We build inspection drones and sell them to surveyors, fire brigades and small inspection firms, a few at a time.
We need a compact four-rotor camera drone that one person can carry, fly and keep in repair.

1. Volume: about 100 a year, in small repeat lots.
2. Camera: it carries our box camera, 54 mm wide, 30 mm high, 30 mm deep and 0.1 kg, with an M3 thread in its top and its plug at the back.
3. Picture: steady, with a level horizon while the drone banks up to 25° either way. The view must tilt from 25° above the horizon to straight down.
4. Mass: at most 2.3 kg ready to fly.
5. Transport: with only the propellers off, it fits a case compartment of 400 x 400 x 200 mm.
6. Endurance: 11 minutes of hover in still air, with a fifth of the charge left.
7. Battery: below the 100 Wh limit for air travel. It is changed outdoors by hand, without tools, and cannot go in the wrong way.
8. Weather: dry days up to 30 °C. It holds its place in a 10 m/s wind.
9. Landing: no damage at 1.5 m/s on hard ground. With its horizon level, the camera stays 25 mm clear of flat ground at every tilt.
10. Radio: control, flight data and live video over 1.5 km in open sight.
11. Safety: the motors start only after a deliberate arming step, and the pilot can stop them from the ground.
12. Repair: a broken propeller, leg or arm is replaced by itself, with hand tools.
13. Cost: a mid-priced professional tool. Price matters, but not at the expense of repair.
14. Means: we have an assembly and electronics bench. Outside suppliers offer machining, sheet work, moulding, casting, printing in plastic and metal, composites, circuit boards and finishing.

---

## What two kilograms in the air ask for

I plan for 2.0 kg, so each rotor hovers at 2.0 × 9.81 / 4 = 4.9 N. For control in wind I want about twice the weight in thrust: 11 N a rotor gives 44 N, or 2.2 times.

Landing loads the frame more than flight does. I estimate about 19 g at 1.5 m/s, still to be tested. Each foot then takes 0.5 × 19 × 9.81 = 93 N. About 0.14 kg of motor, propeller, arm and leg sits at each arm's end, so the arm's root carries 0.36 × 19 × 9.81 = 67 N.

The air-travel limit caps the battery. Four cells of 6.2 Ah at 14.8 V hold 91.8 Wh.

## Where rotors, battery and camera go

| Choice | Taken | Alternative | Why it loses |
|---|---|---|---|
| Arms | Fixed | Folding | Fixed arms measure 355 x 335 mm over the motor pads and fit the case. Four hinges would add play beside the rotors |
| Propeller | 229 mm | 203 mm | Hover power rises by about 229/203, to some 447 W: 9.9 minutes |
| Battery | Under the floor, in from the tail | On the upper deck | It would take the autopilot's place, and the canopy would come off at each change |
| Roll axis | 21 mm right of centre | On the centre line | 0.217 kg × 9.81 × 21 mm = 0.045 N m all the time, against 0.03 N m rated |

The camera needs room to tilt, so the legs are 108 mm long. That leaves space under the floor for the battery, whose mass behind balances the camera in front.

## Rotors and the arms under them

Each rotor is driven directly by a bought 1000 rpm/V motor.

- **Torque:** hover at 7,400 rpm needs 0.09 N m against 0.12 rated. Full thrust at 11,000 rpm needs 0.09 × (11,000/7,400)² = 0.2 N m, which is the peak.
- **Bearings:** of the two 4 x 9 x 4 mm ball bearings, the lower one takes the 11 N of thrust, through the shaft's circlip.
- **Nuts:** the clockwise motors have left-hand threads, so drag tightens every propeller nut.

The arms are 21 mm wide. They are 17.5 mm thick beside the motor, where the wire duct rises to its seat, and thin to 9.5 mm at the root. With the 6 mm duct taken out, the root's section modulus is about 300 mm³. Full thrust gives 11 × 93 / 300 = 3.4 MPa and the landing 67 × 93 / 300 = 21 MPa, against 42 MPa or more for printed nylon.

Each arm ends in a 27 mm tenon, held in the chassis by two M3 screws. Ribs join the sockets across the body, and a lip stiffens each side wall.

## Twelve printed shapes and a few metal ones

Moulding would need twelve tools for 100 sets a year, so the shells, arms and legs are printed in nylon powder. This asks for 0.3 mm of play a side and brass inserts for the screws. Arms and legs lie down in the printer, so that bending does not pull their layers apart.

| Pieces | Material | Process |
|---|---|---|
| Chassis, belly, battery door, latch, arms, legs, camera frame | PA12 | Powder printed |
| Canopy, 1.3 mm wall | PA12 | Powder printed, sanded, lacquered |
| Deck, upper damper plate | Phenolic laminate, 2 mm | Routed |
| Lower damper plate | 6061-T6, 2 mm | Laser cut, tumbled, anodised |
| Gimbal hanger | 6061-T6 | Milled, anodised |
| Roll link | 6061-T6 angle | Sawn, milled, anodised |
| Pitch cap | 6061-T6 | Turned, anodised |
| Power board | FR4, four layers | Etched and populated |
| Battery pads | Foam | Laser cut |

## Changing the battery in the field

A quarter turn of the knob frees the tail door, which swings down on two shoulder screws. A webbing loop pulls out the pack. Rails guide the new one until its plug slides 8 mm over two fixed blades. The pack's sloped nose enters one way up only, and foam on the door presses it home.

## Keeping the horizon level

Two bought direct-drive motors turn the camera, joined by an L-shaped link on one side.

- **Roll:** I keep the moving mass within 1 mm of the axis, so imbalance asks for 0.217 × 9.81 × 1 = 2.1 mN m against 30 rated.
- **Pitch:** in the same way, 0.137 × 9.81 × 1 = 1.3 mN m against 30.
- **Travel:** roll covers 30° each way, and pitch 35° up to 100° down. Steel pins stop both 3° further on. The camera frame's bar, which meets the pitch pin, is only 9 mm wide, so that the pin still finds room on the link. A hollow in the floor clears the camera's corner at full roll and look-up. With both axes on their stops, the frame clears the floor by about 1 mm and the link by 5 mm. The camera's leads turn with it and pass 2 mm beyond the pitch pin's end.
- **Structure:** the motors' own bearings carry the link. On landing, the lower damper plate sees 0.217 × 19 × 9.81 × 54 mm = 2.2 N m at the hanger's screws. With their holes taken out, 14 mm of its width is left there, which gives about 230 MPa against a yield of 276.

Four silicone balls rated for 200 g carry about 67 g each. Two pins catch the gimbal if a ball pulls out.

## Power, leads and radio

In hover each motor takes 10.4 A at 9.2 V. Four of them and 15 W of electronics make 400 W, or 27 A from the pack. Each speed controller is limited to 22 A, so the peak of about 90 A, with the electronics, stays under the battery connector's 100 A.

Three motor wires run inside each arm, and their 3 mm plugs pass the duct one at a time. The camera's lead goes through the pitch motor's 5 mm hollow shaft. Its plug stands on a paddle 3.6 x 2 mm in section and measures 4.1 mm across in all, so it passes end first.

The control and video antennas clip into the rear legs, below the arms. The flight-data antenna is a foil on the chassis wall. A 25 mm fan draws about 3 m³/h through the floor and over the video transmitter's fins. The 15 W warms that air by 15 K.

Also bought are the battery, autopilot, satellite receiver, radios, gimbal controller, propellers, dampers and fasteners.

## Assembly and repair

Inserts go in first. Motors are screwed to the arms, then arms to the chassis. The electronics on the floor follow, then the gimbal, the belly, the deck with autopilot and video transmitter, and the canopy. Legs, battery, door and propellers come last.

A propeller needs one nut, and a leg one long screw. An arm is a workshop job. The canopy and the deck come off, because a front arm's motor plugs and a rear arm's antenna lead lie under them. A rear arm needs the belly off too. The right front arm also needs the gimbal off.

## Against the brief

1. **Volume:** met; no piece needs a mould.
2. **Camera:** met; it slides into its frame and takes one M3 screw.
3. **Picture:** level horizon met, at ±30° against 25°. Tilt met, also while the drone leans up to 10° fore or aft. With 30° up and 90° down, a lean back against a tail wind would stop the view short of straight down by that lean, and a forward lean of more than 5° would cut into the 25° above the horizon. The 5° lean of item 8 rests on a guessed area, so I allow for twice that: the pitch travel is 25 + 10 = 35° up and 90 + 10 = 100° down. Steadiness is to be tested.
4. **Mass:** met, 2.0 kg against 2.3.
5. **Case:** met, 355 x 335 x 167 mm in 400 x 400 x 200.
6. **Hover:** 91.8 × 0.8 / 400 h = 11.0 minutes. There is no margin, and the 400 W leaves out the speed controllers' losses, so I count it as missed: these losses have to be worked out, and made up by less mass or a more efficient propeller, and the hover tested, before release.
7. **Battery:** met, 91.8 Wh against 100, one way in, no tools.
8. **Weather:** to be tested. At 10 m/s, 60 Pa on about 0.03 m² is 1.8 N, a lean of 5°. I estimate the transmitter below 65 °C on a 30 °C day.
9. **Landing:** strength to be tested. Camera clearance met, almost 30 mm against 25 at the worst tilt.
10. **Radio reach:** to be tested.
11. **Safety:** an arming button and a radio cut are fitted, to be tested. Both act through the autopilot; only pulling the battery isolates the power. It must still be settled that the speed controllers stop the motors when the autopilot's signal fails.
12. **Repair:** met, with the arm's dismantling as above.
13. **Cost:** not costed. Part prices and bench hours have to be added up and set against comparable tools.
14. **Means:** met; the made pieces need only printing, machining, sheet work, circuit boards and finishing, all offered outside, and the bench assembles them.

These weak spots stay open:

- **Vibration:** the nylon arms' sideways and twisting modes, estimated at 70 to 115 Hz, lie among the rotors' speeds; hover is 123 rev/s. Rotors are balanced to 0.5 g mm and the autopilot filters their speed out, but the modes remain. How much wider or stiffer the arms must be to bring them clear of the flying speeds has to be worked out, and the first drone must be tried for vibration.
- **Hard landings:** at 2 m/s I expect single corners of the chassis to reach the nylon's strength. A crack there could cost an arm in a later flight and drop the drone on someone, so I count strength in hard landings as missed: these corners must be thickened until they survive such a landing with a margin. By how much has to be worked out, and the added grams must be saved elsewhere, as hover has no margin.
- **Dirt:** the motors are open, with only bearing shields against it. You have yet to tell me how dusty the sites are; grit would call for closed motors.

The model that follows still has the thinner chassis corners. I won't release it for building until they are changed.

design.py (build123d, millimetres) builds the pieces and their assembly, and ends with product, the parts list, where each made piece names the folder of its shop programs. Its other words: bodies: what moves as one, the first standing still; joins: how the copies of a body hold; joints: a tree, each at 0 in the pose drawn; after: joints that move first; holds_by: the pair that keeps a setting, or hand, or load; stops: copies that meet at the end of a range; cables: drawn only; order: each copy with the way it comes from, and how far; show: about six seconds of the product at work; yearly: how many are made in a year; spec: the ratings, loads, sizes and flows of such a product; drives: what moves each axis; tools: tool points with their payload; balances: it walks, flies, swims or balances. Part 1 of 3:

FILE: design.py
"""Compact printed quadcopter with a two-axis nose gimbal. +x is forward, +y the craft's left, the feet stand on z = 0."""
import functools
import math

from build123d import *


# ---- Rotor pattern: motor axis, the arm's sweep from straight across, and its length from the axis to the canopy
FRONT_MOTOR, FRONT_SWEEP, FRONT_SPAN = (150, 159), 14, 99
REAR_MOTOR, REAR_SWEEP, REAR_SPAN = (-148, 147), -17, 90
BLADE_ANGLES = (-52, 48, -40, 25)  # front right, front left, rear left, rear right
FIT = 0.3  # play a side between printed pieces

# ---- Canopy: one printed and lacquered skin; its skirt is the band round the body
RIM_Z, SHELF_Z = 105, 125
CANOPY_WALL, DRAFT = 1.3, 3
BAND_Y, NOSE_X, TAIL_X = 55.5, 148, -147
FRONT_EAR, REAR_EAR = (-15.5, 18), (-23, 18.5)  # each ear's face, behind and ahead of its arm's middle
FRONT_EAR_ROOT, REAR_EAR_ROOT = 106, -95  # where the ears leave the band
EAR_R, EAR_COVE, RIM_R = 5, 2, 3
NOTCH_W, NOTCH_Z = 22.4, 120.2
SIDE_SCREW_X, SIDE_SCREW_Z = 91, 112
OUTLET, OUTLETS, OUTLET_PITCH, OUTLET_Z = (10, 4), 10, 7, 114.5  # the cooling air leaves through slots in the tail
ROOF_STEP, ROOF_Y = 6, 80  # the roof is lofted through sections so far apart and so wide to each side
ROOF_ROWS = [  # x, shelf height, foot of the flank, crease y and z, crown height, fin height
    (-153, 125, 59, 52, 125.2, 125.4, 0),
    (-143, 125, 59, 52, 125.2, 125.5, 0.5),
    (-136, 125, 59, 52, 125.2, 125.6, 11),
    (-129, 125, 59, 52, 125.2, 125.8, 20),
    (-120, 125, 59, 52, 125.3, 126, 17.5),
    (-108, 125, 59, 52, 125.4, 126.5, 12),
    (-97, 124, 59, 52, 125.6, 127.5, 7.5),
    (-84, 120, 58.5, 52, 126.5, 129.5, 3.5),
    (-70, 118, 58, 51, 129, 132.5, 1),
    (-44, 118, 57.5, 47, 139.5, 143, 0),
    (-19, 118, 57.5, 42, 150.5, 154, 0),
    (6, 118, 57.5, 38, 159, 162.5, 0),
    (33, 118, 57.5, 37, 163.5, 166.5, 0),
    (59, 118, 57.5, 38, 163.5, 167, 0),
    (82, 118, 57, 40.5, 159, 163, 0),
    (100, 121, 55, 42.8, 151.5, 155.5, 0),
    (113, 125, 51.5, 44.8, 144, 148.5, 0),
    (122, 125, 51, 46, 138, 142.5, 0),
    (131, 125, 51.5, 47.5, 132, 136, 0),
    (141, 124.5, 54, 49, 126, 128.5, 0),
    (153, 122, 58, 50, 122.2, 122.5, 0),
]
FIN_SHAPE = ((0.64, 0), (0.42, 0.08), (0.31, 0.72), (0.22, 1), (0, 1))  # across the top: share of the crease's y, share of the fin's height
CREASE_R, FLANK_COVE = 2.5, 6

# ---- Arms: origin on the motor's axis in the flat underside, +x toward the body
ARM_Z, ARM_W, ARM_EDGE = 108, 21, 0.8
PAD_D, PAD_BLEND = 37, 12
ARCH = ((-20, 12), (0, 15.5), (26, 17.5), (55, 15))  # x and thickness
ROOT_H, TENON_H, TENON_L, RAMP = 9.5, 11.5, 27, 6  # a cove leads from the root up to the tenon
TENON_SCREW = (19, 6.7)  # from the canopy inward, and to each side
DUCT_D, DUCT_Z = 6, 4.6  # wire duct, and its height at the root
DUCT = ((12, 13), (30, 12), (60, 8))  # x and height of the duct's middle
MOTOR_SEAT, MOTOR_WELL = 12, 29
SPIGOT_D, SPIGOT_H, SPIGOT_FLATS = 26.4, 7.5, (-12.4, 11)  # the leg's keyed spigot
LEG_SCREW_Z, LEG_SCREW_X = 3.8, -15.6
LEG_SCREW_L, LEG_SCREW_HOLE = 30, 2.7  # it runs through the spigot and bears in both walls of the socket
COAX_HOLE, COAX_D, COAX_SLOPE = 37, 3.4, 30  # where the antenna lead enters a rear arm

# ---- Legs: origin on the floor under the motor's axis, +x toward the body
LEG_TOP, LEG_FOOT = (25, 8, 8.5), (16, 7, 5.4)  # span of the four flutes, their width, the core's radius
LEG_TWIST, FOOT_SHIFT, TOP_SHIFT = -28, (-2, 4.5), (0, -1.5)
POST_W = 14
POST = ((0, 0), (8, 0), (7, ARM_Z), (-2, ARM_Z))  # the rear leg's post from the side
POST_FLUTE = 5
ANTENNA, ANTENNA_FOOT, ANTENNA_LEAN = (5.5, 15, 95), (-4.2, 4), 7  # thick, wide, long; x and z of its lower end
ANTENNA_BOOT, ANTENNA_SWING, ANTENNA_WAIST = (4.6, 2), 9, (14, 24, 68)  # waist: wide, from, to
CLIP_Z, CLIP_T, CLIP_LIP = (42, 61), 1.4, 0.6
CLIP_SLIT = (1, -1.8)  # wide, and the x at which it ends: each cheek springs over 12 mm
TOE_H, TOE_T, WEB_T, WEB_TOP, HEAD_Z = 11, 3.4, 5, 72, 97
WEB_SLIT, HEEL, CLIP_R = (7, 92), (1.5, 5), 6  # the slit in the web: its distance behind the antenna's middle, and its top; the step at the heel
ANTENNA_PINHOLE = (1.5, 1, 22)  # across, deep, along it

# ---- Rotor motors: outrunner 2214, mounting cross 16 x 19, shaft M5; origin in the mounting face
BELL_D, BASE_D, BASE_T = 27, 25, 3.5
CAN_Z, CAN_T, MAGNET_T, MAGNETS = (5, 20), 1.2, 1.1, 14  # the can's wall and the magnets
CROWN_H, WINDOWS, PROP_SEAT, SEAT_D = 3, 6, 27, 15
STATOR_D, STACK, SLOTS, TOOTH_W = 22, (5.5, 19.5), 12, 1.8
TUBE_D, TUBE_H, MOTOR_BEARING = 11, 20, (4, 9, 4)  # bearing 684
MOTOR_HOLES = [(r * math.cos(math.radians(a)), r * math.sin(math.radians(a))) for r, a in ((8, 45), (9.5, 135), (8, 225), (9.5, 315))]
PROP_SHAFT, PROP_STUD = 5, 19
PROP_D, PROP_PITCH, HUB_D, HUB_H = 229, 152, 16, 11  # 9 x 6
BLADE = [  # radius, chord, thickness, height of the middle, leading edge ahead of the blade's axis
    (5, 10, 6, 6.5, 5), (13, 12, 4.6, 7, 6), (22, 20, 3.6, 7.6, 9.5), (34, 26, 3, 7.6, 12.5), (50, 26, 2.5, 7.4, 12.5),
    (66, 23, 2.1, 7.2, 11), (82, 19, 1.7, 7, 9), (97, 14.5, 1.3, 6.7, 6.5), (108, 11, 1, 6.5, 4.5), (PROP_D / 2 - 0.3, 6, 0.7, 6.3, 1)]
BLADE_STEEPEST = 28
NUT_H, NUT_D, NUT_FLANGE, NUT_BORE = 17, 10, 14, 10

# ---- Belly and battery
BELLY_Y, BELLY_Z, BELLY_WALL, BELLY_EDGE = 51, 65, 1.8, 2
BELLY_FRONT, BELLY_REAR = (-11, 16), (-133, -140)  # x at the bottom and at the top
BELLY_SCREW_X, BELLY_SCREW_Y = (-135, -78, -18), 44.5
DOOR_T, DOOR_SWING = 2, 247  # open so far, its knob meets the belly
HINGE_AT, HINGE_R, HINGE_Y, HINGE_NOTCH = (-134.5, 61), 4, 18, 7  # x and z of the door's hinge, and y of its lugs' outer faces
LUG_W, LUG_REACH, KNUCKLE_REACH = 8, 15, 12  # the gussets run so far along the belly, and up the door
HINGE_PIN, HINGE_HEAD = (4, 10), (7, 3, 2)  # shoulder screw 4 x 10: its shoulder; its head across, high, key
HINGE_THREAD, HINGE_NECK = (3, 7), (2.2, 1.5)  # its M3 end, neck included
LATCH_Z, LATCH_TURN, LATCH_SHAFT, LATCH_FLATS, LATCH_DISC, LATCH_WING = 92, 90, 8, 6.4, (16, 2), (22, 4, 9)
LATCH_RING, LATCH_GAP = (8, 2), 1.6  # an O-ring, squeezed under the knob, keeps it where it is set
TONGUE, TONGUE_HUB, TONGUE_WEB = (16, 8, 2.5), (12, 4), 1.5  # reach, width, thickness
CELL, CELLS, CELL_PLAY, CELL_SWELL = (102, 76, 8), 4, 0.5, 2  # pouch cells of 6.2 Ah at 370 Wh a litre; room beside the stack, and over it
PACK_WALL, PACK_NOSE = 1, 12  # the case's nose holds the cells' tabs, the protection board and the plug
BATTERY = (*[size + 2 * (CELL_PLAY + PACK_WALL) for size in CELL[:2]], CELLS * CELL[2] + CELL_SWELL + 2 * PACK_WALL)  # the case round the cells
BATTERY_X, BATTERY_Z = -13, 67.6  # where its nose begins, and its underside
PACK_FRONT = BATTERY_X + PACK_NOSE
BATTERY_PLAY, BATTERY_LIFT = 0.5, 0.4  # a side, and under the chassis' rails
RAIL_W, RAIL_Y, RAIL_LEAD = 3, 31, (10, 3)  # the rails over and under the battery; the side rails' lead-in
STRAP, STRAP_T, STRAP_HEM, STRAP_Z = (12, 30, 14), 1, 3, 79  # the loop that the battery is pulled out by
STRAP_EAR = (5, 6, 17)  # two ears behind the case hold its hems
FOAM, FOAM_Y, FOAM_SQUEEZE = (6, 18, 20), 29, 1.7
CONTACT, CONTACT_PITCH, CONTACT_Z, CONTACT_LEAD = (9, 2, 7), 11, 97, 0.7  # the battery connector's two blades: long, thick, high; their lead-in
DOCK, DOCK_X, DOCK_PIN = (6, 22), 3, 4.2  # its socket hangs under the power board: body, middle, solder pins
PACK_PLUG, PLUG_COLLAR, PLUG_FLOAT, PLUG_CUP = (11, 20, 9), 2, 0.2, (4, 4)  # its plug, which floats in the pack's nose

# ---- Chassis
FLOOR_T, CHASSIS_WALL, CHASSIS_TOP, CANOPY_GAP = 2, 2, 121.7, 0.5
FLOOR_Z = RIM_Z + FLOOR_T
SOCKET_WALL, CROSS_RIBS, GUSSET, FLOOR_RIB_Y = 2.2, (134, -128), (36, 5), 23.5
REAR_RIB_T, WALL_LIP = 4, 2.5  # the slotted rear rib's thickness; the height of the lip inside each side wall's top
BOSS_D, SMALL_BOSS_D = 8, 6
DECK_Z, DECK_T, DECK_X, DECK_Y, DECK_R = 128, 2, (-14, 102), 47, 6
DECK_POSTS = [(x, y) for x in (-7, 44, 95) for y in (-42, 42)]
VIDEO_X = 76  # the video transmitter, and the fan under it
FAN, FAN_PITCH, FAN_HOLE, FAN_BORE, FAN_HUB, FAN_STRUT, FAN_BLADES = (25, 10), 20, 2.8, 22.6, 14, 1.8, 7
FAN_Z, INLET_D, INLET_BAR = 121, 22, (1.2, 5.5)  # top of the fan's duct; its inlet in the floor, and the bars across it
DECK_SLOTS = [((22, 30), (52, 9)), ((22, -30), (52, 9)), ((VIDEO_X, 0), (FAN[0] + 1, FAN[0] + 1)), ((23, 0), (26, 18))]  # middle and size
RISER_X = 103.5  # where leads rise in front of the deck
BOARD, BOARD_T, BOARD_Z, BOARD_R = (68, 58), 1.6, 111, 3
BOARD_HOLES = [(x, y) for x in (-29.5, 29.5) for y in (-8.5, 8.5)]
BOARD_PADS, BOARD_PAD_D = [(DOCK_X, -CONTACT_PITCH / 2), (DOCK_X, CONTACT_PITCH / 2)], DOCK_PIN + 0.2  # battery plus and minus
BOARD_PLUGS, BOARD_POLES = [(-13, -24.5), (0, -24.5), (13, -24.5)], (6, 5, 5)  # autopilot, gimbal, video transmitter; only 12 V has 5 poles
XT30, XT30_X, XT30_Y, XT30_PITCH = (20, 10.2, 5.2), 24, 21, 5  # a mated pair, and where it begins
XT30_PIN, XT30_PEG = (1.5, 1.9), (3.5, 11, 1)  # pins behind its body and their holes; pegs along it, apart, and their holes
ESC, ESC_X, ESC_Y = (28, 15, 7), 72, 22
BULLET, BULLET_IN, BULLET_PITCH = (3, 11), 4, 4.5  # sleeved motor plugs, which pass the arm's duct one at a time
PLUG_GRIP = 0.04  # a socket is so much narrower than its plug
RADIO, RADIO_X, RADIO_Y = (32, *ESC[1:]), 18, 39
FOIL_ANTENNA, FOIL_AT = (65, 10, 0.4), (-44, 113.5)  # the telemetry antenna; its x and z on the right wall
TIE_W, TIE_T, TIE_HEAD, SADDLE_H, TUNNEL_H = 2.5, 1, (4.7, 5, 3.6), 3, 1.6
GPS, GPS_X, GPS_Z, GPS_HOLES, GPS_PATCH = (30, 22), -116, 125, [(-12, -8), (12, 8)], (18, 18, 4)
PILOT, PILOT_X, PILOT_PAD = (54, 39, 17.5), 22, (10, 10, 3)
PILOT_PORTS, PILOT_PORT_Z, PILOT_FEET = (-20.5, -11, 1, 11.5, 20), 6, [(x, y) for x in (-20, 20) for y in (-13, 13)]
PILOT_POLES = {-1: (2, 6, 6, 4, 2), 1: (2, 6, 4, 4, 2)}  # right: throttle, supply, position, telemetry, throttle; left: throttle, panel, gimbal, receiver, throttle
GH_PITCH, GH_HIGH, GH_LONG = 1.25, 4.2, 5.7  # JST GH; half of a plug stands out of its socket
PLUGS = {**{poles: (GH_PITCH * (poles + 1), GH_HIGH, GH_LONG) for poles in (2, 4, 5, 6)}, "video": (11, 1.2, 4), "camera": (5.6, 1.9, 1.6), "sensor": (3.2, 1, 3)}  # wide, high, long
PADDLE = (9, 3.6, 2)  # the camera's plug stands on a paddle, which its lead leaves lengthwise: 4.1 across all, for the pitch motor's bore
VIDEO, VIDEO_EAR_Y, VIDEO_EAR_T, VIDEO_FOOT, VIDEO_FIN = (32, 68, 17), 39, 2, 4, 4
VIDEO_PORTS = [(-23, "coax"), (-16, 5), (17, "video"), (0, 2)]  # antenna, supply, camera, fan
COAX_PLUG = (3, 3)  # MMCX: across, long
STEER, STEER_X, STEER_Z, STEER_HOLES = (30, 30), 116, 119, [(11.5, -11.5), (11.5, 11.5), (-11.5, 11.5), (-11.5, -11.5)]  # gimbal controller
STEER_BLOCK = (17, 6, 10)  # its sockets, on both sides
STEER_PORTS = [(-1, 0, 2.4, 6), (-1, 0, 7.4, 6), (1, 3, 2.4, 5), (1, 3, 7.4, 4), (1, -5, 4, "sensor")]  # side, x, z, plug: roll motor, pitch motor, supply, autopilot, sensor
RELIEF_AT, RELIEF, RELIEF_SLOPE = (118, 7), (32, 24, 8), 30  # the camera frame's corner swings into this hollow at full roll and full look-up
SWITCH_AT, LAMP_AT, BUZZER_AT, GROMMET_AT = (55, 40), (67, 42), (81, 41), (45, 1)
SWITCH_D, LAMP_D, BUZZER, GROMMET = 7, 5, (12, 8), (12, 6, 16, 1.8)  # grommet: hole, which passes the plugs; bore, flange, its thickness

# ---- Gimbal
PITCH_X, ROLL_Y, GIMBAL_Z = 112.5, -21, 59.5  # each axis runs through the centre of mass of what it turns
ROLL_RANGE, PITCH_RANGE, OVERRUN = (-30, 30), (-35, 100), 3  # pitch allows for 10 degrees of the craft's own lean; the stops lie so far beyond the ranges
GM_D, GM_L, GM_BASE, GM_GAP = 26, 20, 7, 0.4  # gimbal motor
GM_BORE, GM_PILOT, GM_PCD, GM_TAP = 5, (8, 1.5), 18, 3.5
PITCH_FACE, ROLL_FACE = -62, 56  # the stators' mounting faces
LINK_T, LINK_H = 5, 14
DOWEL, DOWEL_HOLE = (3, 28), 2.98  # ISO 2338 m6: the stop pins, 0.012 to 0.028 tight in their reamed holes
ROLL_STOP_R, LINK_EAR, LINK_EAR_R = 17, (17, 23), 4  # the ears for the stop pins: where their slope begins and ends
CAP_L, CAP_ROOM, CAP_SEAT, CAP_PORT = 11, (12, 9), 3, (6, 4)  # room, screw seats and cable port
CAP_GROOVES, CAP_GROOVE, CAP_DIMPLE, CAP_SPOT, CAP_EDGE = (1.6, 3.6, 5.6), (1, 0.6), (2.5, 1.5), 0.6, 0.6
SEAT_BORE = 4.2  # counterbore for an M2 head
HANGER_T, HANGER_PITCH = 8, 8
PLATE_T, DAMPER_H, DAMPER_D, DAMPER_NECK, DAMPER_LIP, PLATE_R = 2, 7, 11, 6, (8, 1.5), 4
DAMPERS = [(72, 18), (77, -44), (117, -30), (130, -30)]  # their middle lies over the gimbal's centre of mass, and the camera swings beside them
PLATE_SCREWS = [(60, 9), (89, -41), (138, -22)]  # a driver reaches them past the lower plate, the link and the camera
UPPER_PLATE = [(55, 14), (66, 14), (66, 24), (78, 24), (78, 14), (92, 14), (92, -17), (143, -17), (143, -27), (135, -36), (112, -38), (83, -50), (71, -50), (55, -33)]
LOWER_PLATE = [(47, -12), (66, -8), (66, 24), (78, 24), (78, -8), (90, -12), (108, -25), (136, -24), (136, -36), (83, -36), (83, -50), (71, -50), (71, -34), (47, -30)]
PIN_D, PIN_GROOVE, PIN_HEAD, PIN_PLAY = 2.4, 1.7, (8, 0.8), 1.5  # two pins catch the gimbal if a damper pulls out
LINK_TIE_X = 84.5
UPPER_Z = RIM_Z - PLATE_T
LOWER_Z = UPPER_Z - DAMPER_H - PLATE_T
BEZEL, BEZEL_X, BEZEL_Z, WINDOW = (4.5, 62, 43), 132.5, 58.5, (49, 31)
CAMERA, CAMERA_Z, FRAME_WALL = (30, 54, 30), GIMBAL_Z, 1.8
BAR, TOP_BLOCK = (9, 38), (13, 22, 82)  # the bar on the pitch motor; the block over the camera: long, wide, its top
CAMERA_TAP, CAMERA_PORT = 5.6, (-12.5, 0.7)  # the socket in its back
PORT_WINDOW, PORT_WINDOW_Y = (19, 16), -15.5  # the window for a finger, and for the lead
LEAD_WAY, LEAD_WAY_Y = (8, 6), -35.5  # where the leads enter the frame's hub from behind
LENS_D, LENS_DEPTH, GLASS = 24, 3, (45, 26, 0.8)
IMU, IMU_PITCH, IMU_Y = (18, 12, 1.2), 13, 8

UP = (Align.CENTER, Align.CENTER, Align.MIN)
DOWN = (Align.CENTER, Align.CENTER, Align.MAX)
AHEAD = (Align.MIN, Align.CENTER, Align.CENTER)
INSERTS = {3: (4, 6), 2.5: (3.5, 4), 2: (3, 4)}  # thread: outside diameter and length
CLEAR = {3: 3.4, 2.5: 2.9, 2: 2.4}  # clearance holes


def tan(degrees):
    return math.tan(math.radians(degrees))


def polar(radius, degrees):
    return radius * math.cos(math.radians(degrees)), radius * math.sin(math.radians(degrees))


def arm_place(front, side):
    """An arm's own frame in the craft; side is 1 on the left and -1 on the right."""
    (x, y), sweep = (FRONT_MOTOR, FRONT_SWEEP) if front else (REAR_MOTOR, REAR_SWEEP)
    return Location((x, side * y, ARM_Z), (0, 0, -side * (90 + sweep)))


CORNERS = [(True, -1), (True, 1), (False, 1), (False, -1)]  # front right, front left, rear left, rear right
ARMS = [arm_place(*corner) for corner in CORNERS]
SPANS = [FRONT_SPAN if front else REAR_SPAN for front, _ in CORNERS]
ROOTS = [arm * Pos(span, 0, 0) for arm, span in zip(ARMS, SPANS)]


def spot(place, *point):
    """A point of a placed piece, in the craft."""
    return (place * Pos(*point)).position


# ------------------------------------------------------------------ canopy
@functools.cache
def body_plan(inset):
    """The body from above at the rim, with the four ears, drawn in by inset."""
    def ear(root, along):
        p = spot(root, 0, along, 0)
        return p.X, p.Y
    left = [ear(ROOTS[1], FRONT_EAR[1]), ear(ROOTS[1], FRONT_EAR[0]), (FRONT_EAR_ROOT, BAND_Y), (REAR_EAR_ROOT, BAND_Y), ear(ROOTS[2], REAR_EAR[1]), ear(ROOTS[2], REAR_EAR[0])]
    with BuildSketch() as plan:
        Polygon((NOSE_X, 0), *left, (TAIL_X, 0), *[(x, -y) for x, y in left[::-1]], align=None)
        if inset:
            offset(amount=-inset, kind=Kind.INTERSECTION)
        middle = [v for v in plan.vertices() if abs(v.Y) < 1]
        coves = [v for v in plan.vertices() if REAR_EAR_ROOT - 3 < v.X < FRONT_EAR_ROOT + 3 and abs(abs(v.Y) - BAND_Y + inset) < 0.01]
        ears = [v for v in plan.vertices() if v not in middle and v not in coves]
        fillet(ears, EAR_R - inset)
        fillet([v for v in plan.vertices() if any(v.distance_to(c) < 0.01 for c in coves)], EAR_COVE + inset)
        fillet([v for v in plan.vertices() if abs(v.Y) < 0.01], 20 * EAR_R - inset)
    return plan.sketch


@functools.cache
def skirt_block(inset, top, bottom=RIM_Z):
    """The body's plan, drawn upward with the canopy's draft."""
    with BuildPart() as block:
        loft([Pos(0, 0, z) * body_plan(inset + (z - RIM_Z) * tan(DRAFT)) for z in (bottom, top)], ruled=True)
    return block.part


def roof_row(x):
    """The roof's sizes at x, on curves that pass through the rows and never overshoot them."""
    rows = ROOF_ROWS
    rates = [[(v - u) / (b[0] - a[0]) for u, v in zip(a, b)] for a, b in zip(rows, rows[1:])]
    slopes = [rates[0], *([2 * p * q / (p + q) if p * q > 0 else 0 for p, q in zip(a, b)] for a, b in zip(rates, rates[1:])), rates[-1]]
    k = max(0, min(sum(r[0] <= x for r in rows) - 1, len(rows) - 2))
    h = rows[k + 1][0] - rows[k][0]
    t = (x - rows[k][0]) / h
    return [(1 + 2 * t) * (1 - t) ** 2 * a + t * (1 - t) ** 2 * h * p + t * t * (3 - 2 * t) * b + t * t * (t - 1) * h * q for a, b, p, q in zip(rows[k], rows[k + 1], slopes[k], slopes[k + 1])]


def roof_poles(x):
    """Half of the roof's section at x: shelf, cove, flank, crease, crown."""
    _, shelf, foot_y, crease_y, crease_z, crown, fin = roof_row(x)
    foot, crease = Vector(x, foot_y, shelf), Vector(x, crease_y, crease_z)
    flank = (crease - foot).length
    low, high = (foot + (crease - foot) * share for share in (FLANK_COVE / (flank + 2 * FLANK_COVE), 1 - CREASE_R / (flank + 2 * CREASE_R)))
    top = [Vector(x, share * crease_y, crown - (crown - crease_z) * share ** 1.6 + fin * rise) for share, rise in ((1 - CREASE_R / crease_y, 0), *FIN_SHAPE)]
    return [Vector(x, ROOF_Y, shelf), Vector(x, foot_y + 2 * FLANK_COVE, shelf), Vector(x, foot_y + FLANK_COVE, shelf), foot, low, high, crease, *top]


def roof_section(x, wall):
    """The section across the body at x, wall under the outer skin."""
    poles, ahead, behind = roof_poles(x), roof_poles(x + ROOF_STEP / 2), roof_poles(x - ROOF_STEP / 2)
    ring = [poles[0], *poles, Vector(x, -poles[-2].Y, poles[-2].Z)]
    half = []
    for k, pole in enumerate(poles):
        across = (ring[k + 2] - ring[k]).normalized()
        out = Vector(0, across.Z, -across.Y)
        half.append(pole - out * wall * math.hypot(1, (ahead[k] - behind[k]).dot(out) / ROOF_STEP))
    poles = half + [Vector(x, -p.Y, p.Z) for p in half[-2::-1]]
    count = len(poles) - 3
    skin = Edge.make_bspline(poles, [0] * 3 + list(range(count + 1)) + [count] * 3, 3)
    corners = [poles[-1], Vector(x, -ROOF_Y, BELLY_Z), Vector(x, ROOF_Y, BELLY_Z), poles[0]]
    return Face(Wire([skin, *(Edge.make_line(a, b) for a, b in zip(corners, corners[1:]))]))


@functools.cache
def canopy_body(wall, bottom=RIM_Z):
    """The canopy as a solid, wall under its outer skin: the roof within the skirt, with the rim rounded."""
    sections = [roof_section(x, wall) for x in range(ROOF_ROWS[0][0], ROOF_ROWS[-1][0] + 1, ROOF_STEP)]
    skirt = skirt_block(wall, SHELF_Z + 15, bottom)
    with BuildPart() as body:
        add(skirt)
        extrude(body.faces().sort_by(Axis.Z)[-1], amount=40)
        loft(sections, mode=Mode.INTERSECT)
        roof = body.faces().sort_by(SortBy.AREA).filter_by(lambda f: f.center().Z > SHELF_Z)[-1]
        fillet(roof.outer_wire().edges(), RIM_R - wall)
    return body.part


def side_screw_places():
    """The canopy's four screws: origin on the outer skin, z out of it."""
    y = BAND_Y - (SIDE_SCREW_Z - RIM_Z) * tan(DRAFT)
    return [Location((x * SIDE_SCREW_X, side * y, SIDE_SCREW_Z), (-side * (90 - DRAFT), 0, 0)) for side in (-1, 1) for x in (1, -1)]


def outlet_slots():
    """The air slots behind the tail, seen along x."""
    with BuildSketch(Plane.YZ.offset(TAIL_X - 1)) as slots:
        with Locations((0, OUTLET_Z)), GridLocations(OUTLET_PITCH, 0, OUTLETS, 1):
            SlotOverall(*OUTLET, rotation=90)
    return slots.sketch


def make_canopy():
    outer, room, outlets = canopy_body(0), canopy_body(CANOPY_WALL, RIM_Z - 1), outlet_slots()
    with BuildPart() as canopy:
        add(outer)
        with Locations(*[root * Pos(0, 0, NOTCH_Z - ARM_Z) for root in ROOTS]):
            Box(10, NOTCH_W, 20, align=DOWN, mode=Mode.SUBTRACT)  # notches for the arms
        with Locations(*side_screw_places()):
            Cylinder(CLEAR[2.5] / 2, 6, mode=Mode.SUBTRACT)
        extrude(outlets, amount=10, dir=(1, 0, 0), mode=Mode.SUBTRACT)
        add(room, mode=Mode.SUBTRACT)
    return canopy.part


# ------------------------------------------------------------------ arms and legs
def spigot_outline(play):
    """The leg's spigot from above: round, keyed by two flats."""
    with BuildSketch() as outline:
        Circle(SPIGOT_D / 2 + play)
        with Locations((sum(SPIGOT_FLATS) / 2 + play / 2, 0)):
            Rectangle(SPIGOT_FLATS[1] - SPIGOT_FLATS[0] + play, 2 * SPIGOT_D, mode=Mode.INTERSECT)
    return outline.sketch


def duct_line(span):
    """The middle of the wire duct, from the motor to the tenon's end."""
    return [(x, 0, z) for x, z in DUCT] + [(span - 18, 0, DUCT_Z + 0.5), (span - RAMP, 0, DUCT_Z), (span + TENON_L + 1, 0, DUCT_Z)]


def arm(span, antenna):
    end, socket, duct = span + TENON_L, spigot_outline(FIT), duct_line(span)
    with BuildPart() as beam:
        with BuildSketch() as plan:
            Circle(PAD_D / 2)
            Rectangle(end, ARM_W, align=(Align.MIN, Align.CENTER))
            fillet(plan.vertices().filter_by_position(Axis.X, 5, PAD_D / 2 - 1), PAD_BLEND)
            chamfer(plan.vertices().group_by(Axis.X)[-1], ARM_EDGE)  # the tenon's lead-in
        extrude(amount=2 * TENON_H)
        with BuildSketch(Plane.XZ):
            with BuildLine():
                top = Spline(*ARCH, (span - RAMP, ROOT_H))
                TangentArc(top @ 1, (span - 0.5, TENON_H), tangent=top % 1)
                Polyline((span - 0.5, TENON_H), (end - ARM_EDGE, TENON_H), (end, TENON_H - ARM_EDGE), (end, ARM_EDGE), (end - ARM_EDGE, 0), (ARCH[0][0], 0), ARCH[0])
            make_face()
        extrude(amount=PAD_D, both=True, mode=Mode.INTERSECT)
        under = beam.faces().sort_by(Axis.Z)[0]
        arch = beam.faces().filter_by(lambda f: f.geom_type == GeomType.EXTRUSION and f.normal_at().Z > 0.5)[0]
        fillet([e for e in (*under.edges(), *arch.edges()) if e.center().X < span - RAMP - 1], ARM_EDGE)
        with Locations((0, 0, MOTOR_SEAT)):
            Cylinder(MOTOR_WELL / 2, TENON_H, align=UP, mode=Mode.SUBTRACT)
        extrude(socket, amount=SPIGOT_H, mode=Mode.SUBTRACT)
        with Locations(*MOTOR_HOLES):  # outrunner cross 16 x 19
            Cylinder(CLEAR[3] / 2, MOTOR_SEAT, align=UP, mode=Mode.SUBTRACT)
        Cylinder(4, MOTOR_SEAT, align=UP, mode=Mode.SUBTRACT)  # room for the circlip
        with Locations(Location((LEG_SCREW_X, 0, LEG_SCREW_Z), (0, -90, 0))):
            Cylinder(2.6, 5, align=UP, mode=Mode.SUBTRACT)
            Cylinder(LEG_SCREW_HOLE / 2, LEG_SCREW_L + 1, align=DOWN, mode=Mode.SUBTRACT)
        with BuildLine() as way:
            Spline(*duct[:-1], tangents=((1, 0, 0), (1, 0, 0)))
            Line(*duct[-2:])
        with BuildSketch(Plane.YZ.offset(duct[0][0])):
            with Locations((0, duct[0][2])):
                Circle(DUCT_D / 2)
        sweep(path=way.wire(), mode=Mode.SUBTRACT)
        with Locations(*[(span + TENON_SCREW[0], y * TENON_SCREW[1]) for y in (-1, 1)]):
            Cylinder(INSERTS[3][0] / 2, INSERTS[3][1] + 1.5, align=UP, mode=Mode.SUBTRACT)
        if antenna:
            with Locations(Location((COAX_HOLE, 0, 0), (0, 90 - COAX_SLOPE, 0)) * Pos(0, 0, -5)):
                Cylinder(COAX_D / 2, 22, align=UP, mode=Mode.SUBTRACT)
    return beam.part


def make_front_arm():
    return arm(FRONT_SPAN, False)


def make_rear_arm():
    return arm(REAR_SPAN, True)


@functools.cache
def spigot():
    """The head of every leg: it clears the motor's screws. The locking screw's insert is set from the far side, so that the screw pulls it onto its shoulder."""
    outline = spigot_outline(0)
    with BuildPart() as head:
        extrude(Pos(0, 0, ARM_Z) * outline, amount=SPIGOT_H)
        chamfer(head.faces().sort_by(Axis.Z)[-1].edges(), 0.5)
        for width, depth in ((7.6, 0.9), (6.1, 3.9)):  # for the washers, and for the heads
            with BuildSketch(Plane.XY.offset(ARM_Z + SPIGOT_H)):
                for x, y in MOTOR_HOLES:
                    SlotCenterPoint((1.5 * x, 1.5 * y), (x, y), width)
            extrude(amount=-depth, mode=Mode.SUBTRACT)
        with Locations(Location((SPIGOT_FLATS[1], 0, ARM_Z + LEG_SCREW_Z), (0, 90, 0))):
            Cylinder(INSERTS[2.5][0] / 2, INSERTS[2.5][1], align=DOWN, mode=Mode.SUBTRACT)
            Cylinder(LEG_SCREW_HOLE / 2, SPIGOT_D, align=DOWN, mode=Mode.SUBTRACT)
    return head.part


def flutes(span, width, core):
    """The front leg's section: four round flutes on a core."""
    with BuildSketch() as section:
        SlotOverall(span, width, rotation=LEG_TWIST)
        SlotOverall(span, width, rotation=LEG_TWIST + 90)
        Circle(core)
    return section.sketch


def front_leg(side):
    sole = flutes(LEG_FOOT[0] - 2 * ARM_EDGE, LEG_FOOT[1] - 2 * ARM_EDGE, LEG_FOOT[2] - ARM_EDGE)
    head, sections = spigot(), [Pos(*FOOT_SHIFT) * sole, Pos(*FOOT_SHIFT, ARM_EDGE) * flutes(*LEG_FOOT), Pos(*TOP_SHIFT, ARM_Z) * flutes(*LEG_TOP)]
    with BuildPart() as leg:
        loft(sections, ruled=True)
        if side > 0:
            mirror(about=Plane.XZ, mode=Mode.REPLACE)
        add(head)
    return leg.part


def make_right_front_leg():
    return front_leg(-1)


def make_left_front_leg():
    return front_leg(1)


ANTENNA_PLACE = Location((ANTENNA_FOOT[0], 0, ANTENNA_FOOT[1]), (0, -ANTENNA_LEAN, 0))  # in the rear leg


def make_rear_leg():
    head, (thick, wide, long), bed = spigot(), ANTENNA, ANTENNA_WAIST[0] / 2 + FIT
    back = lambda z, out=0: (ANTENNA_FOOT[0] + out - (z - ANTENNA_FOOT[1]) * tan(ANTENNA_LEAN), z)  # along the antenna
    with BuildPart() as leg:
        with BuildSketch(Plane.XZ):
            Polygon(*POST, align=None)
        extrude(amount=POST_W / 2, both=True)
        fillet(leg.edges().filter_by(lambda e: e.length > ARM_Z / 2 and e.center().X > POST[0][0] + 3), 2.5)
        with Locations((POST[1][0] + 1, 0, 0)):
            Cylinder(POST_FLUTE / 2, HEAD_Z, align=UP, mode=Mode.SUBTRACT)  # flute down the inner face
        with Locations((POST[1][0], 0, 0)):
            Box(2 * HEEL[0], POST_W, HEEL[1], align=UP, mode=Mode.SUBTRACT)
        with BuildSketch(Plane.XZ):  # web behind the antenna
            Polygon(back(0), (POST[0][0] + 2, 0), (POST[0][0] + 2, HEAD_Z), back(HEAD_Z), align=None)
            Polygon(back(WEB_TOP, WEB_SLIT[0]), (POST[0][0], WEB_TOP), (POST[0][0], WEB_SLIT[1]), back(WEB_SLIT[1], WEB_SLIT[0]), align=None, mode=Mode.SUBTRACT)
        extrude(amount=WEB_T / 2, both=True)
        with BuildSketch(Plane.XZ):  # head that reaches over the antenna's top
            Polygon(back(HEAD_Z), (POST[0][0], HEAD_Z), (POST[0][0], ARM_Z), back(ARM_Z, thick / 2), back(HEAD_Z + 6, -1), align=None)
        extrude(amount=POST_W / 2 - 1, both=True)
        with BuildSketch(Plane.XZ):  # sole
            Polygon(back(0, -thick / 2 - TOE_T), (POST[0][0] + 1, 0), (POST[0][0] + 1, ANTENNA_FOOT[1] + 1), back(ANTENNA_FOOT[1] + 1, -thick / 2 - TOE_T), align=None)
        extrude(amount=POST_W / 2 - 1.5, both=True)
        with BuildSketch(Plane.XZ) as toe:
            Polygon(back(0, -thick / 2 - TOE_T), back(0), back(TOE_H), back(TOE_H, -thick / 2 - TOE_T - 0.6), align=None)
            fillet(toe.vertices().sort_by(Axis.X)[0], 1.5)
        extrude(amount=POST_W / 2 - 3, both=True)
        with BuildSketch(Plane.XZ) as cheek:  # the clip's two cheeks
            Polygon(back(CLIP_Z[0], -thick / 2 - CLIP_T), (POST[0][0] + 2, CLIP_Z[0]), (POST[0][0] + 2, CLIP_Z[1]), back(CLIP_Z[1], -thick / 2 - CLIP_T), align=None)
            fillet(cheek.vertices().sort_by(Axis.X)[0], CLIP_R)
        extrude(amount=bed + CLIP_T, both=True)
        with BuildSketch(Plane.XZ.offset(bed - CLIP_SLIT[0]), Plane.XZ.offset(-bed)):
            Polygon(back(CLIP_Z[0]), (CLIP_SLIT[1], CLIP_Z[0]), (CLIP_SLIT[1], CLIP_Z[1]), back(CLIP_Z[1]), align=None)
        extrude(amount=CLIP_SLIT[0], mode=Mode.SUBTRACT)
        with BuildSketch(Plane(ANTENNA_PLACE).offset(TOE_H)):  # the antenna's bed, open outward between two barbs
            half = [(thick / 2, bed), (-thick / 2 + FIT, bed), (-thick / 2 - 0.5, bed - FIT - CLIP_LIP), (-thick / 2 - CLIP_T - 0.2, bed)]
            Polygon(*half, *[(x, -y) for x, y in half[::-1]], align=None)
        extrude(amount=WEB_TOP - TOE_H, dir=Plane(ANTENNA_PLACE).z_dir, mode=Mode.SUBTRACT)
        with Locations(ANTENNA_PLACE):
            Box(thick, 2 * (bed - FIT), long + 2 * FIT, align=UP, mode=Mode.SUBTRACT)
            with Locations(Location((-thick / 2, 0, 0), (0, -ANTENNA_SWING, 0))):  # the toe flares, so that the antenna swings in
                Box(thick / 2, wide, TOE_H, align=(Align.MIN, Align.CENTER, Align.MIN), mode=Mode.SUBTRACT)
            with Locations((0, 0, long)):
                Box(thick + 1, ANTENNA_BOOT[0] + 1, 2 * ANTENNA_BOOT[1] + 4, align=UP, mode=Mode.SUBTRACT)  # for its boot and lead
        add(head)
    return leg.part


def make_antenna():
    thick, wide, long = ANTENNA
    with BuildPart() as paddle:
        Box(thick, wide, long, align=UP)
        fillet(paddle.edges().filter_by(Axis.X), 2)
        fillet(paddle.faces().filter_by(Axis.X).edges(), 0.4)
        with Locations((0, 0, ANTENNA_WAIST[1])), GridLocations(0, ANTENNA_WAIST[0] + 2, 1, 2):
            Box(thick, 2, ANTENNA_WAIST[2] - ANTENNA_WAIST[1], align=UP, mode=Mode.SUBTRACT)
        with Locations((0, 0, ANTENNA_PINHOLE[2])), GridLocations(0, wide, 1, 2):
            Cylinder(ANTENNA_PINHOLE[0] / 2, 2 * ANTENNA_PINHOLE[1], rotation=(90, 0, 0), mode=Mode.SUBTRACT)
        with Locations((0, 0, long)):
            Cone(ANTENNA_BOOT[0] / 2, ANTENNA_BOOT[0] / 3, ANTENNA_BOOT[1], align=UP)  # the lead's boot
    return paddle.part


# ------------------------------------------------------------------ rotors
def make_motor_base():
    _, outside, width = MOTOR_BEARING
    with BuildPart() as base:
        with BuildSketch(Plane.XZ):
            Polygon((outside / 2, 0), (BASE_D / 2 - 0.6, 0), (BASE_D / 2, 0.6), (BASE_D / 2, 2), (BELL_D / 2 - 0.2, BASE_T), (BELL_D / 2 - 0.2, CAN_Z[0] - 0.5), (BELL_D / 2 - 1.2, CAN_Z[0] - 0.5),
                    (BELL_D / 2 - 1.8, BASE_T), (TUBE_D / 2, BASE_T), (TUBE_D / 2, TUBE_H), (outside / 2, TUBE_H), (outside / 2, TUBE_H - width), (outside / 2 - 0.8, TUBE_H - width),
                    (outside / 2 - 0.8, width), (outside / 2, width), align=None)
        revolve(axis=Axis.Z)
        with Locations(*MOTOR_HOLES):
            Cylinder(3 / 2, 2 * CAN_Z[0], mode=Mode.SUBTRACT)
        with PolarLocations(9, 3, 90, 270):
            Cylinder(2.2, 2 * CAN_Z[0], mode=Mode.SUBTRACT)  # air holes
        with Locations((BELL_D / 2 - 1, 0, 0)):
            Box(6, 7, 2 * CAN_Z[0], mode=Mode.SUBTRACT)  # the three leads leave here
    return base.part


def make_motor_stator():
    with BuildPart() as stator:
        with BuildSketch(Plane.XY.offset(STACK[0])):
            Circle(STATOR_D / 2)
            Circle(STATOR_D / 2 - 0.9, mode=Mode.SUBTRACT)
            with PolarLocations(STATOR_D / 2, SLOTS, 180 / SLOTS):
                Rectangle(3, 1.4, mode=Mode.SUBTRACT)
            with PolarLocations((STATOR_D + TUBE_D) / 4, SLOTS):
                Rectangle((STATOR_D - TUBE_D) / 2 - 0.6, TOOTH_W)
            Circle(TUBE_D / 2 + 1.2)
            Circle(TUBE_D / 2, mode=Mode.SUBTRACT)
        extrude(amount=STACK[1] - STACK[0])
        with BuildSketch(Plane.YZ.offset(TUBE_D / 2 + 1.1)):  # one coil
            with Locations((0, sum(STACK) / 2)):
                SlotOverall(STACK[1] - STACK[0] + 3, 3.2, rotation=90)
        coil = extrude(amount=(STATOR_D - TUBE_D) / 2 - 2.2, mode=Mode.PRIVATE)
        with PolarLocations(0, SLOTS):
            add(coil)
    return stator.part


def make_motor_bearing():
    bore, outside, width = MOTOR_BEARING
    with BuildPart() as bearing:
        Cylinder(outside / 2, width, align=UP)
        Cylinder(bore / 2, width, align=UP, mode=Mode.SUBTRACT)
        with BuildSketch(Plane.XY, Plane.XY.offset(width)):  # the shields lie a little in
            Circle(outside / 2 - 0.7)
            Circle(bore / 2 + 0.7, mode=Mode.SUBTRACT)
        extrude(amount=0.25, both=True, mode=Mode.SUBTRACT)
    return bearing.part


def make_motor_can():
    with BuildPart() as can:
        with BuildSketch(Plane.XY.offset(CAN_Z[0])):
            Circle(BELL_D / 2)
            Circle(BELL_D / 2 - CAN_T, mode=Mode.SUBTRACT)
        extrude(amount=CAN_Z[1] - CAN_Z[0])
        with BuildSketch(Plane.XY.offset(STACK[0])):
            with PolarLocations(BELL_D / 2 - CAN_T, MAGNETS):
                Rectangle(2 * MAGNET_T, 4)
            Circle(BELL_D / 2 - CAN_T, mode=Mode.INTERSECT)
            Circle(BELL_D / 2 - CAN_T - MAGNET_T + 0.05, mode=Mode.SUBTRACT)
        extrude(amount=STACK[1] - STACK[0])
    return can.part


def make_motor_bell():
    shaft, rim, top = MOTOR_BEARING[0] / 2 - 0.02, CAN_Z[1], PROP_SEAT + PROP_STUD
    with BuildPart() as bell:
        with BuildSketch(Plane.XZ):
            Polygon((0, -1.8), (shaft, -1.8), (shaft, -0.7), (shaft + 1.3, -0.7), (shaft + 1.3, -0.05), (shaft, -0.05), (shaft, TUBE_H + 0.05), (shaft + 0.7, TUBE_H + 0.05), (shaft + 2, rim + 1.8),
                    (BELL_D / 2 - 2.4, rim + 1.8), (BELL_D / 2 - 1.6, rim), (BELL_D / 2, rim), (BELL_D / 2, rim + CROWN_H), (BELL_D / 2 - 1.2, rim + CROWN_H + 0.8), (SEAT_D / 2 + 0.5, rim + CROWN_H + 1),
                    (SEAT_D / 2, rim + CROWN_H + 1.6), (SEAT_D / 2, PROP_SEAT), (PROP_SHAFT / 2, PROP_SEAT), (PROP_SHAFT / 2, top - 0.5), (PROP_SHAFT / 2 - 0.5, top), (0, top), align=None)
        revolve(axis=Axis.Z)
        with BuildSketch(Plane.XY.offset(rim + 1.1)):  # six windows between the spokes
            with PolarLocations(BELL_D / 2 + 0.6, WINDOWS):
                RectangleRounded(11.6, 8, 3.6)
        extrude(amount=PROP_SEAT - rim, mode=Mode.SUBTRACT)
    return bell.part


def blade_section(radius, chord, thick, height, lead, hand):
    """An aerofoil across the blade, set to the propeller's pitch."""
    slope = math.radians(min(math.degrees(math.atan(PROP_PITCH / (2 * math.pi * radius))), BLADE_STEEPEST))
    def point(share, up):
        along, rise = (0.5 - share) * chord, 0.12 * chord * share * (1 - share) + up * thick * 1.3 * math.sqrt(share) * (1 - share)
        return Vector(radius, hand * (lead - chord / 2 + along * math.cos(slope) - rise * math.sin(slope)), height + along * math.sin(slope) + rise * math.cos(slope))
    shares = (0, 0.04, 0.2, 0.45, 0.75, 1)
    return Face(Wire([Edge.make_spline([point(s, up) for s in shares], parameters=list(range(len(shares)))) for up in (1, -1)]))


def propeller(hand):
    sections = [blade_section(*row, hand) for row in BLADE]
    with BuildPart() as prop:
        blade = loft(sections, mode=Mode.PRIVATE)
        Cylinder(HUB_D / 2, HUB_H, align=UP)
        chamfer(prop.edges().filter_by(GeomType.CIRCLE), 0.5)
        with PolarLocations(0, 2):
            add(blade)
        Cylinder(PROP_SHAFT / 2 + 0.03, HUB_H, align=UP, mode=Mode.SUBTRACT)
    return prop.part


def make_propeller_ccw():
    return propeller(1)


def make_propeller_cw():
    return propeller(-1)


def make_bullet_nut():
    r, flange = NUT_D / 2, NUT_FLANGE / 2
    with BuildPart() as nut:
        with BuildSketch(Plane.XZ):
            with BuildLine():
                Polyline((0, NUT_H), (0, NUT_BORE), (PROP_SHAFT / 2, NUT_BORE), (PROP_SHAFT / 2, 0), (flange, 0), (flange, 1), (flange - 0.8, 1.8), (r, 2.2), (r, 3.5))
                Spline((r, 3.5), (r - 0.9, 10), (r - 2.8, NUT_H - 1.6), (0, NUT_H), tangents=((0, 1), (-1, 0)))
            make_face()
        revolve(axis=Axis.Z)
        with Locations((0, 0, NUT_BORE + 2.6)):
            Cylinder(1, NUT_D, rotation=(90, 0, 0), mode=Mode.SUBTRACT)  # for the tommy bar
    return nut.part


# ------------------------------------------------------------------ belly
BELLY_H = RIM_Z - BELLY_Z
REAR_SLOPE = math.degrees(math.atan((BELLY_REAR[0] - BELLY_REAR[1]) / BELLY_H))
DOOR_PLACE = Location((BELLY_REAR[0] - (LATCH_Z - BELLY_Z) * tan(REAR_SLOPE), 0, LATCH_Z), (0, -90 - REAR_SLOPE, 0))  # on the latch's axis in the belly's end, x up, z out of it
DOOR_FACE = DOOR_T * math.cos(math.radians(REAR_SLOPE))
BELLY_SCREWS = [(x, y * BELLY_SCREW_Y) for x in BELLY_SCREW_X for y in (-1, 1)]
HINGES = [Location((HINGE_AT[0], y * HINGE_Y, HINGE_AT[1]), (-90 * y, 0, 0)) for y in (-1, 1)]  # z outward
KNUCKLE = HINGE_PIN[1] - 2 * FIT  # it turns between a lug and a screw's head
HINGE_DROP = BELLY_Z - HINGE_AT[1]
HINGE_LUGS, KNUCKLES = ([hinge * Pos(0, 0, out) for hinge in HINGES] for out in (-LUG_W / 2, HINGE_PIN[1] / 2))
GUIDE_Y, FOAM_Z = BATTERY[1] / 2 + BATTERY_PLAY, BATTERY_Z + BATTERY[2] / 2

def make_belly():
    front_wall = BELLY_WALL * math.hypot(1, (BELLY_FRONT[1] - BELLY_FRONT[0]) / BELLY_H)
    rise = BELLY_WALL * (BELLY_FRONT[1] - BELLY_FRONT[0]) / BELLY_H
    mouth = BELLY_REAR[0] - (FOAM_Z - BELLY_Z) * tan(REAR_SLOPE)
    with BuildPart() as belly:
        with BuildSketch(Plane.XZ):
            Polygon((BELLY_REAR[0], BELLY_Z), (BELLY_FRONT[0], BELLY_Z), (BELLY_FRONT[1], RIM_Z), (BELLY_REAR[1], RIM_Z), align=None)
        extrude(amount=BELLY_Y, both=True)
        fillet(belly.edges().filter_by(lambda e: e.center().Z < RIM_Z - 1 and e.center().X > BELLY_REAR[0] + 1), BELLY_EDGE)
        outside = belly.part
        with BuildSketch(Plane.XZ):
            Polygon((BELLY_REAR[1] - 1, BELLY_Z + BELLY_WALL), (BELLY_FRONT[0] + rise - front_wall, BELLY_Z + BELLY_WALL), (BELLY_FRONT[1] - front_wall, RIM_Z), (BELLY_REAR[1] - 1, RIM_Z), align=None)
        extrude(amount=BELLY_Y - BELLY_WALL, both=True, mode=Mode.SUBTRACT)
        with BuildSketch(Plane.XY.offset(RIM_Z)) as bosses:  # chamfered, and set back behind the side rails
            with Locations(*[(x, y + math.copysign(1, y)) for x, y in BELLY_SCREWS]):
                Rectangle(BOSS_D + 2, BOSS_D + 2)
            chamfer(bosses.vertices().filter_by(lambda v: abs(v.Y) < BELLY_SCREW_Y), 2)
        extrude(amount=-10)
        with Locations(*[(x, math.copysign(BELLY_Y - 4, y), RIM_Z) for x, y in BELLY_SCREWS if x > BELLY_REAR[0]]):  # ribs under them
            Box(BELLY_WALL, 7, BELLY_H - 1, align=DOWN)
        with BuildSketch(*[Plane.XZ.offset(side * (BELLY_Y - 4)) for side in (-1, 1)]):  # the rear ones follow the mouth's edge down to the bottom
            Polygon((BELLY_REAR[0], BELLY_Z), (BELLY_REAR[0] + BELLY_WALL, BELLY_Z), (BELLY_REAR[1] + BELLY_WALL, RIM_Z), (BELLY_REAR[1], RIM_Z), align=None)
        extrude(amount=7 / 2, both=True)
        with BuildSketch(Plane.XY.offset(FOAM_Z)):  # side rails guide the battery all the way
            Polygon((mouth, GUIDE_Y + RAIL_LEAD[1]), (mouth + RAIL_LEAD[0], GUIDE_Y), (BATTERY_X + 2, GUIDE_Y), (BATTERY_X + 2, BELLY_Y - 1), (mouth, BELLY_Y - 1), align=None)
            mirror(about=Plane.XZ)
        extrude(amount=BELLY_WALL / 2, both=True)
        with Locations(*[((BELLY_REAR[0] + BATTERY_X) / 2, y * RAIL_Y, BATTERY_Z) for y in (-1, 0, 1)]):  # rails under the battery
            Box(BATTERY_X - BELLY_REAR[0] - 4, RAIL_W, 1.2, align=DOWN)
        with Locations(*[(PACK_FRONT, y * RAIL_Y, BELLY_Z + 1) for y in (-1, 1)]):  # stops for its nose
            Box(20, BELLY_WALL, BATTERY[2] - 1, align=(Align.MIN, Align.CENTER, Align.MIN))
        add(outside, mode=Mode.INTERSECT)
        with BuildSketch(*[Plane.XZ.offset(-lug.position.Y) for lug in HINGE_LUGS]):  # the hinge's lugs, each on a gusset
            with Locations(HINGE_AT):
                Circle(HINGE_R)
                Polygon(polar(HINGE_R, -60), (LUG_REACH, HINGE_DROP), (LUG_REACH, HINGE_DROP + 1), (0, HINGE_DROP + 1), polar(HINGE_R, 135), align=None)
        extrude(amount=LUG_W / 2, both=True)
        with Locations(*HINGES):
            Cylinder(HINGE_R + 2 * FIT, HINGE_PIN[1] + HINGE_HEAD[1], align=UP, mode=Mode.SUBTRACT)
            Cylinder(INSERTS[3][0] / 2, LUG_W, align=DOWN, mode=Mode.SUBTRACT)
        with BuildSketch(Plane.XY.offset(BELLY_Z)):  # air slots in the bottom
            with Locations((-60, 0)), GridLocations(14, 30, 6, 2):
                SlotOverall(18, 4, rotation=90)
        extrude(amount=BELLY_WALL, mode=Mode.SUBTRACT)
        with Locations(*[(x, y, RIM_Z) for x, y in BELLY_SCREWS]):
            Cylinder(INSERTS[3][0] / 2, INSERTS[3][1] + 1.5, align=DOWN, mode=Mode.SUBTRACT)
    return belly.part


FOAM_X = BATTERY_X - BATTERY[0] - FOAM[0] + FOAM_SQUEEZE  # the face that the foam is stuck to


def make_battery_door():
    peg, top = 3, BELLY_REAR[1] + FIT * tan(REAR_SLOPE)
    inner = lambda up, out: (BELLY_REAR[0] - HINGE_AT[0] - (up - HINGE_DROP) * tan(REAR_SLOPE) - out, up)  # along the inner face, from the hinge's axis
    with BuildPart() as door:
        with BuildSketch(Plane.XZ):
            Polygon((BELLY_REAR[0], BELLY_Z), (top, RIM_Z - FIT), (top - DOOR_T, RIM_Z - FIT), (BELLY_REAR[0] - DOOR_T, BELLY_Z), align=None)
        extrude(amount=BELLY_Y, both=True)
        fillet(door.edges().filter_by(Axis.X).group_by(Axis.Z)[0], BELLY_EDGE)
        with BuildSketch(Plane.YZ.offset(FOAM_X)):  # two hollow seats that press the battery home
            with Locations((0, FOAM_Z)), GridLocations(2 * FOAM_Y, 0, 2, 1):
                RectangleRounded(FOAM[1] + 1, FOAM[2] + 1, 2)
        extrude(until=Until.PREVIOUS)
        with BuildSketch(Plane.YZ.offset(FOAM_X - BELLY_WALL)):
            with Locations((0, FOAM_Z)), GridLocations(2 * FOAM_Y, 0, 2, 1):
                RectangleRounded(FOAM[1] - 2, FOAM[2] - 2, 1)
        extrude(amount=-30, mode=Mode.SUBTRACT)
        with Locations(DOOR_PLACE):
            with Locations((-TONGUE[1] / 2 - peg - 1, 0)):  # a rib from seat to seat, which backs the open tongue's stop
                Box(2, 2 * FOAM_Y - FOAM[1], TONGUE_HUB[1] + 1, align=DOWN)
            with Locations((TONGUE_HUB[0] / 2 + peg, -(TONGUE[1] + peg) / 2), (-(TONGUE[1] + peg) / 2, TONGUE_HUB[0] / 2 + peg)):  # the tongue's stops
                Box(peg, peg, TONGUE_HUB[1], align=DOWN)
            Cylinder(LATCH_SHAFT / 2 + FIT, DOOR_T, align=UP, mode=Mode.SUBTRACT)
        with Locations(*HINGE_LUGS):
            Cylinder(HINGE_NOTCH, LUG_W + 2 * FIT, mode=Mode.SUBTRACT)
        with BuildSketch(*[Plane.XZ.offset(-knuckle.position.Y) for knuckle in KNUCKLES]):  # knuckles, each on a gusset
            with Locations(HINGE_AT):
                Circle(HINGE_R)
                Polygon(polar(HINGE_R, 30), inner(HINGE_DROP, 0), inner(KNUCKLE_REACH, 0), inner(KNUCKLE_REACH, DOOR_T), polar(HINGE_R, 180), align=None)
                Circle(HINGE_PIN[0] / 2 + FIT, mode=Mode.SUBTRACT)
        extrude(amount=KNUCKLE / 2, both=True)
        with BuildSketch(Plane(DOOR_PLACE)):  # air slots
            with Locations((-17, 0)), GridLocations(0, 6, 1, 3):
                SlotOverall(10, 3)
        extrude(amount=DOOR_T + 1, mode=Mode.SUBTRACT)
    return door.part


def latch_key(play):
    """The end of the knob's shaft, which turns the tongue by two flats."""
    with BuildSketch() as key:
        Circle(LATCH_SHAFT / 2 + play)
        Rectangle(LATCH_FLATS + 2 * play, 2 * LATCH_SHAFT, mode=Mode.INTERSECT)
    return key.sketch


LATCH_END = TONGUE_WEB - TONGUE_HUB[1]  # the shaft's end bears on the tongue's web


def make_latch_knob():
    """Origin on its axis in the door's inner face, z outward."""
    key = latch_key(0)
    with BuildPart() as knob:
        with Locations((0, 0, DOOR_FACE + LATCH_GAP)):
            Box(*LATCH_WING, align=UP)
            fillet(knob.edges().filter_by(Axis.Z), LATCH_WING[1] / 2 - 0.5)
            Cylinder(LATCH_DISC[0] / 2, LATCH_DISC[1], align=UP)
        Cylinder(LATCH_SHAFT / 2, DOOR_FACE + LATCH_GAP, align=UP)
        extrude(key, amount=LATCH_END)
        chamfer(knob.faces().sort_by(Axis.Z)[0].edges(), FIT)
        with Locations((0, 0, LATCH_END)):
            Cylinder(INSERTS[2.5][0] / 2, INSERTS[2.5][1] + 1.5, align=UP, mode=Mode.SUBTRACT)
    return knob.part


def make_latch_tongue():
    """Origin as the knob's. Shut, it stands in a slot of the chassis' floor."""
    key = latch_key(FIT / 2)
    with BuildPart() as tongue:
        with BuildSketch(Plane.XY.offset(-TONGUE_HUB[1])) as blade:
            Rectangle(*TONGUE[:2], align=(Align.MIN, Align.CENTER))
            fillet(blade.vertices().group_by(Axis.X)[-1], 2.5)
        extrude(amount=TONGUE[2])
        chamfer(tongue.faces().sort_by(Axis.Z)[-1].edges(), 0.8)  # lead-in
        Cylinder(TONGUE_HUB[0] / 2, TONGUE_HUB[1], align=DOWN)
        extrude(key, amount=LATCH_END, mode=Mode.SUBTRACT)
        Cylinder(CLEAR[2.5] / 2, TONGUE_HUB[1], align=DOWN, mode=Mode.SUBTRACT)
    return tongue.part


def make_latch_ring():
    with BuildPart() as seal:
        Torus(sum(LATCH_RING) / 2, LATCH_RING[1] / 2)
    return seal.part


# ------------------------------------------------------------------ gimbal
GM_HOLES = [(x * GM_PCD / 2 / math.sqrt(2), y * GM_PCD / 2 / math.sqrt(2)) for x in (-1, 1) for y in (-1, 1)]
ROLL_MOTOR = Location(Plane((ROLL_FACE, ROLL_Y, GIMBAL_Z), x_dir=(0, 0, 1), z_dir=(1, 0, 0)))
PITCH_MOTOR = Location(Plane((PITCH_X, PITCH_FACE, GIMBAL_Z), x_dir=(-1, 0, 0), z_dir=(0, 1, 0)))
BELL_HOLES = [(0, y * GM_PCD / 2) for y in (-1, 1)]  # two of the rotor's four holes, upright on the pitch motor
LINK_X, BAR_Y = ROLL_FACE + GM_L, PITCH_FACE + GM_L
GM_SOCKET = Location(Plane((GM_D / 2 - 0.8, 0, GM_BASE / 2), x_dir=(0, 1, 0), z_dir=(1, 0, 0)))


def socket_size(kind):
    """The room for a plug."""
    wide, high, long = PLUGS[kind]
    return wide - PLUG_GRIP, high - PLUG_GRIP, long


def make_gimbal_stator():
    with BuildPart() as stator:
        Cylinder(GM_D / 2, GM_BASE, align=UP)
        chamfer(stator.edges().filter_by(GeomType.CIRCLE), 0.4)
        Cylinder(GM_PILOT[0] / 2 - 0.02, GM_PILOT[1], align=DOWN)
        Cylinder(GM_D / 2 - 3, GM_L - GM_TAP - 1.5, align=UP)  # the wound core
        Cylinder(GM_BORE / 2 + 0.7, 2 * GM_L, mode=Mode.SUBTRACT)
        with Locations(*GM_HOLES):
            Cylinder(2 / 2, GM_TAP + 1, align=UP, mode=Mode.SUBTRACT)
        with Locations(GM_SOCKET):
            Box(*socket_size(6), mode=Mode.SUBTRACT)  # JST GH: three phases, and the encoder's supply, return and signal
    return stator.part


def make_gimbal_rotor():
    with BuildPart() as rotor:
        with Locations((0, 0, GM_L)):
            Cylinder(GM_D / 2, GM_L - GM_BASE - GM_GAP, align=DOWN)
            chamfer(rotor.edges().filter_by(GeomType.CIRCLE), 0.4)
            Cylinder(GM_PILOT[0] / 2 - 0.02, GM_PILOT[1], align=UP)
        with Locations((0, 0, GM_L - 6)):  # seam between the magnet ring and its lid
            Torus(GM_D / 2, 0.3, mode=Mode.SUBTRACT)
        Cylinder(GM_D / 2 - 2.7, GM_L - GM_TAP - 1.2, align=UP, mode=Mode.SUBTRACT)
        Cylinder(GM_BORE / 2 + 0.65, GM_L, align=UP)  # hollow shaft
        Cylinder(GM_BORE / 2, 3 * GM_L, mode=Mode.SUBTRACT)
        with Locations((0, 0, GM_L)), PolarLocations(GM_PCD / 2, 4):
            Cylinder(2 / 2, GM_TAP + 0.5, align=DOWN, mode=Mode.SUBTRACT)
    return rotor.part


LINK_BLEND, LINK_SEAT = 6, 2.2


def link_leg(length):
    """One leg of the link, seen along its motor's axis: a disc, and a strap toward +x."""
    with BuildSketch() as leg:
        Circle(GM_D / 2)
        Rectangle(length, LINK_H, align=(Align.MIN, Align.CENTER))
        fillet(leg.vertices().filter_by_position(Axis.X, 2, GM_D / 2), LINK_BLEND)
    return leg.sketch


# The stop pins, along the strap and up. The camera frame's bar meets one pin with either end; the hanger stands between the other two.
BAR_SHARE = (180 - (PITCH_RANGE[1] - PITCH_RANGE[0]) - 2 * OVERRUN) / 2
PITCH_STOP = polar((BAR[0] + DOWEL[0]) / 2 / math.sin(math.radians(BAR_SHARE)), PITCH_RANGE[1] + OVERRUN + BAR_SHARE - 90)
HANGER_SHARE = math.degrees(math.asin((LINK_H + DOWEL[0]) / 2 / ROLL_STOP_R))
ROLL_STOPS = [polar(ROLL_STOP_R, 90 + way * (ROLL_RANGE[1] + OVERRUN + HANGER_SHARE)) for way in (-1, 1)]
SIDE_PLANE = Plane((PITCH_X, PITCH_FACE - LINK_T, GIMBAL_Z), x_dir=(-1, 0, 0), z_dir=(0, 1, 0))  # the pitch leg's outer face, y up
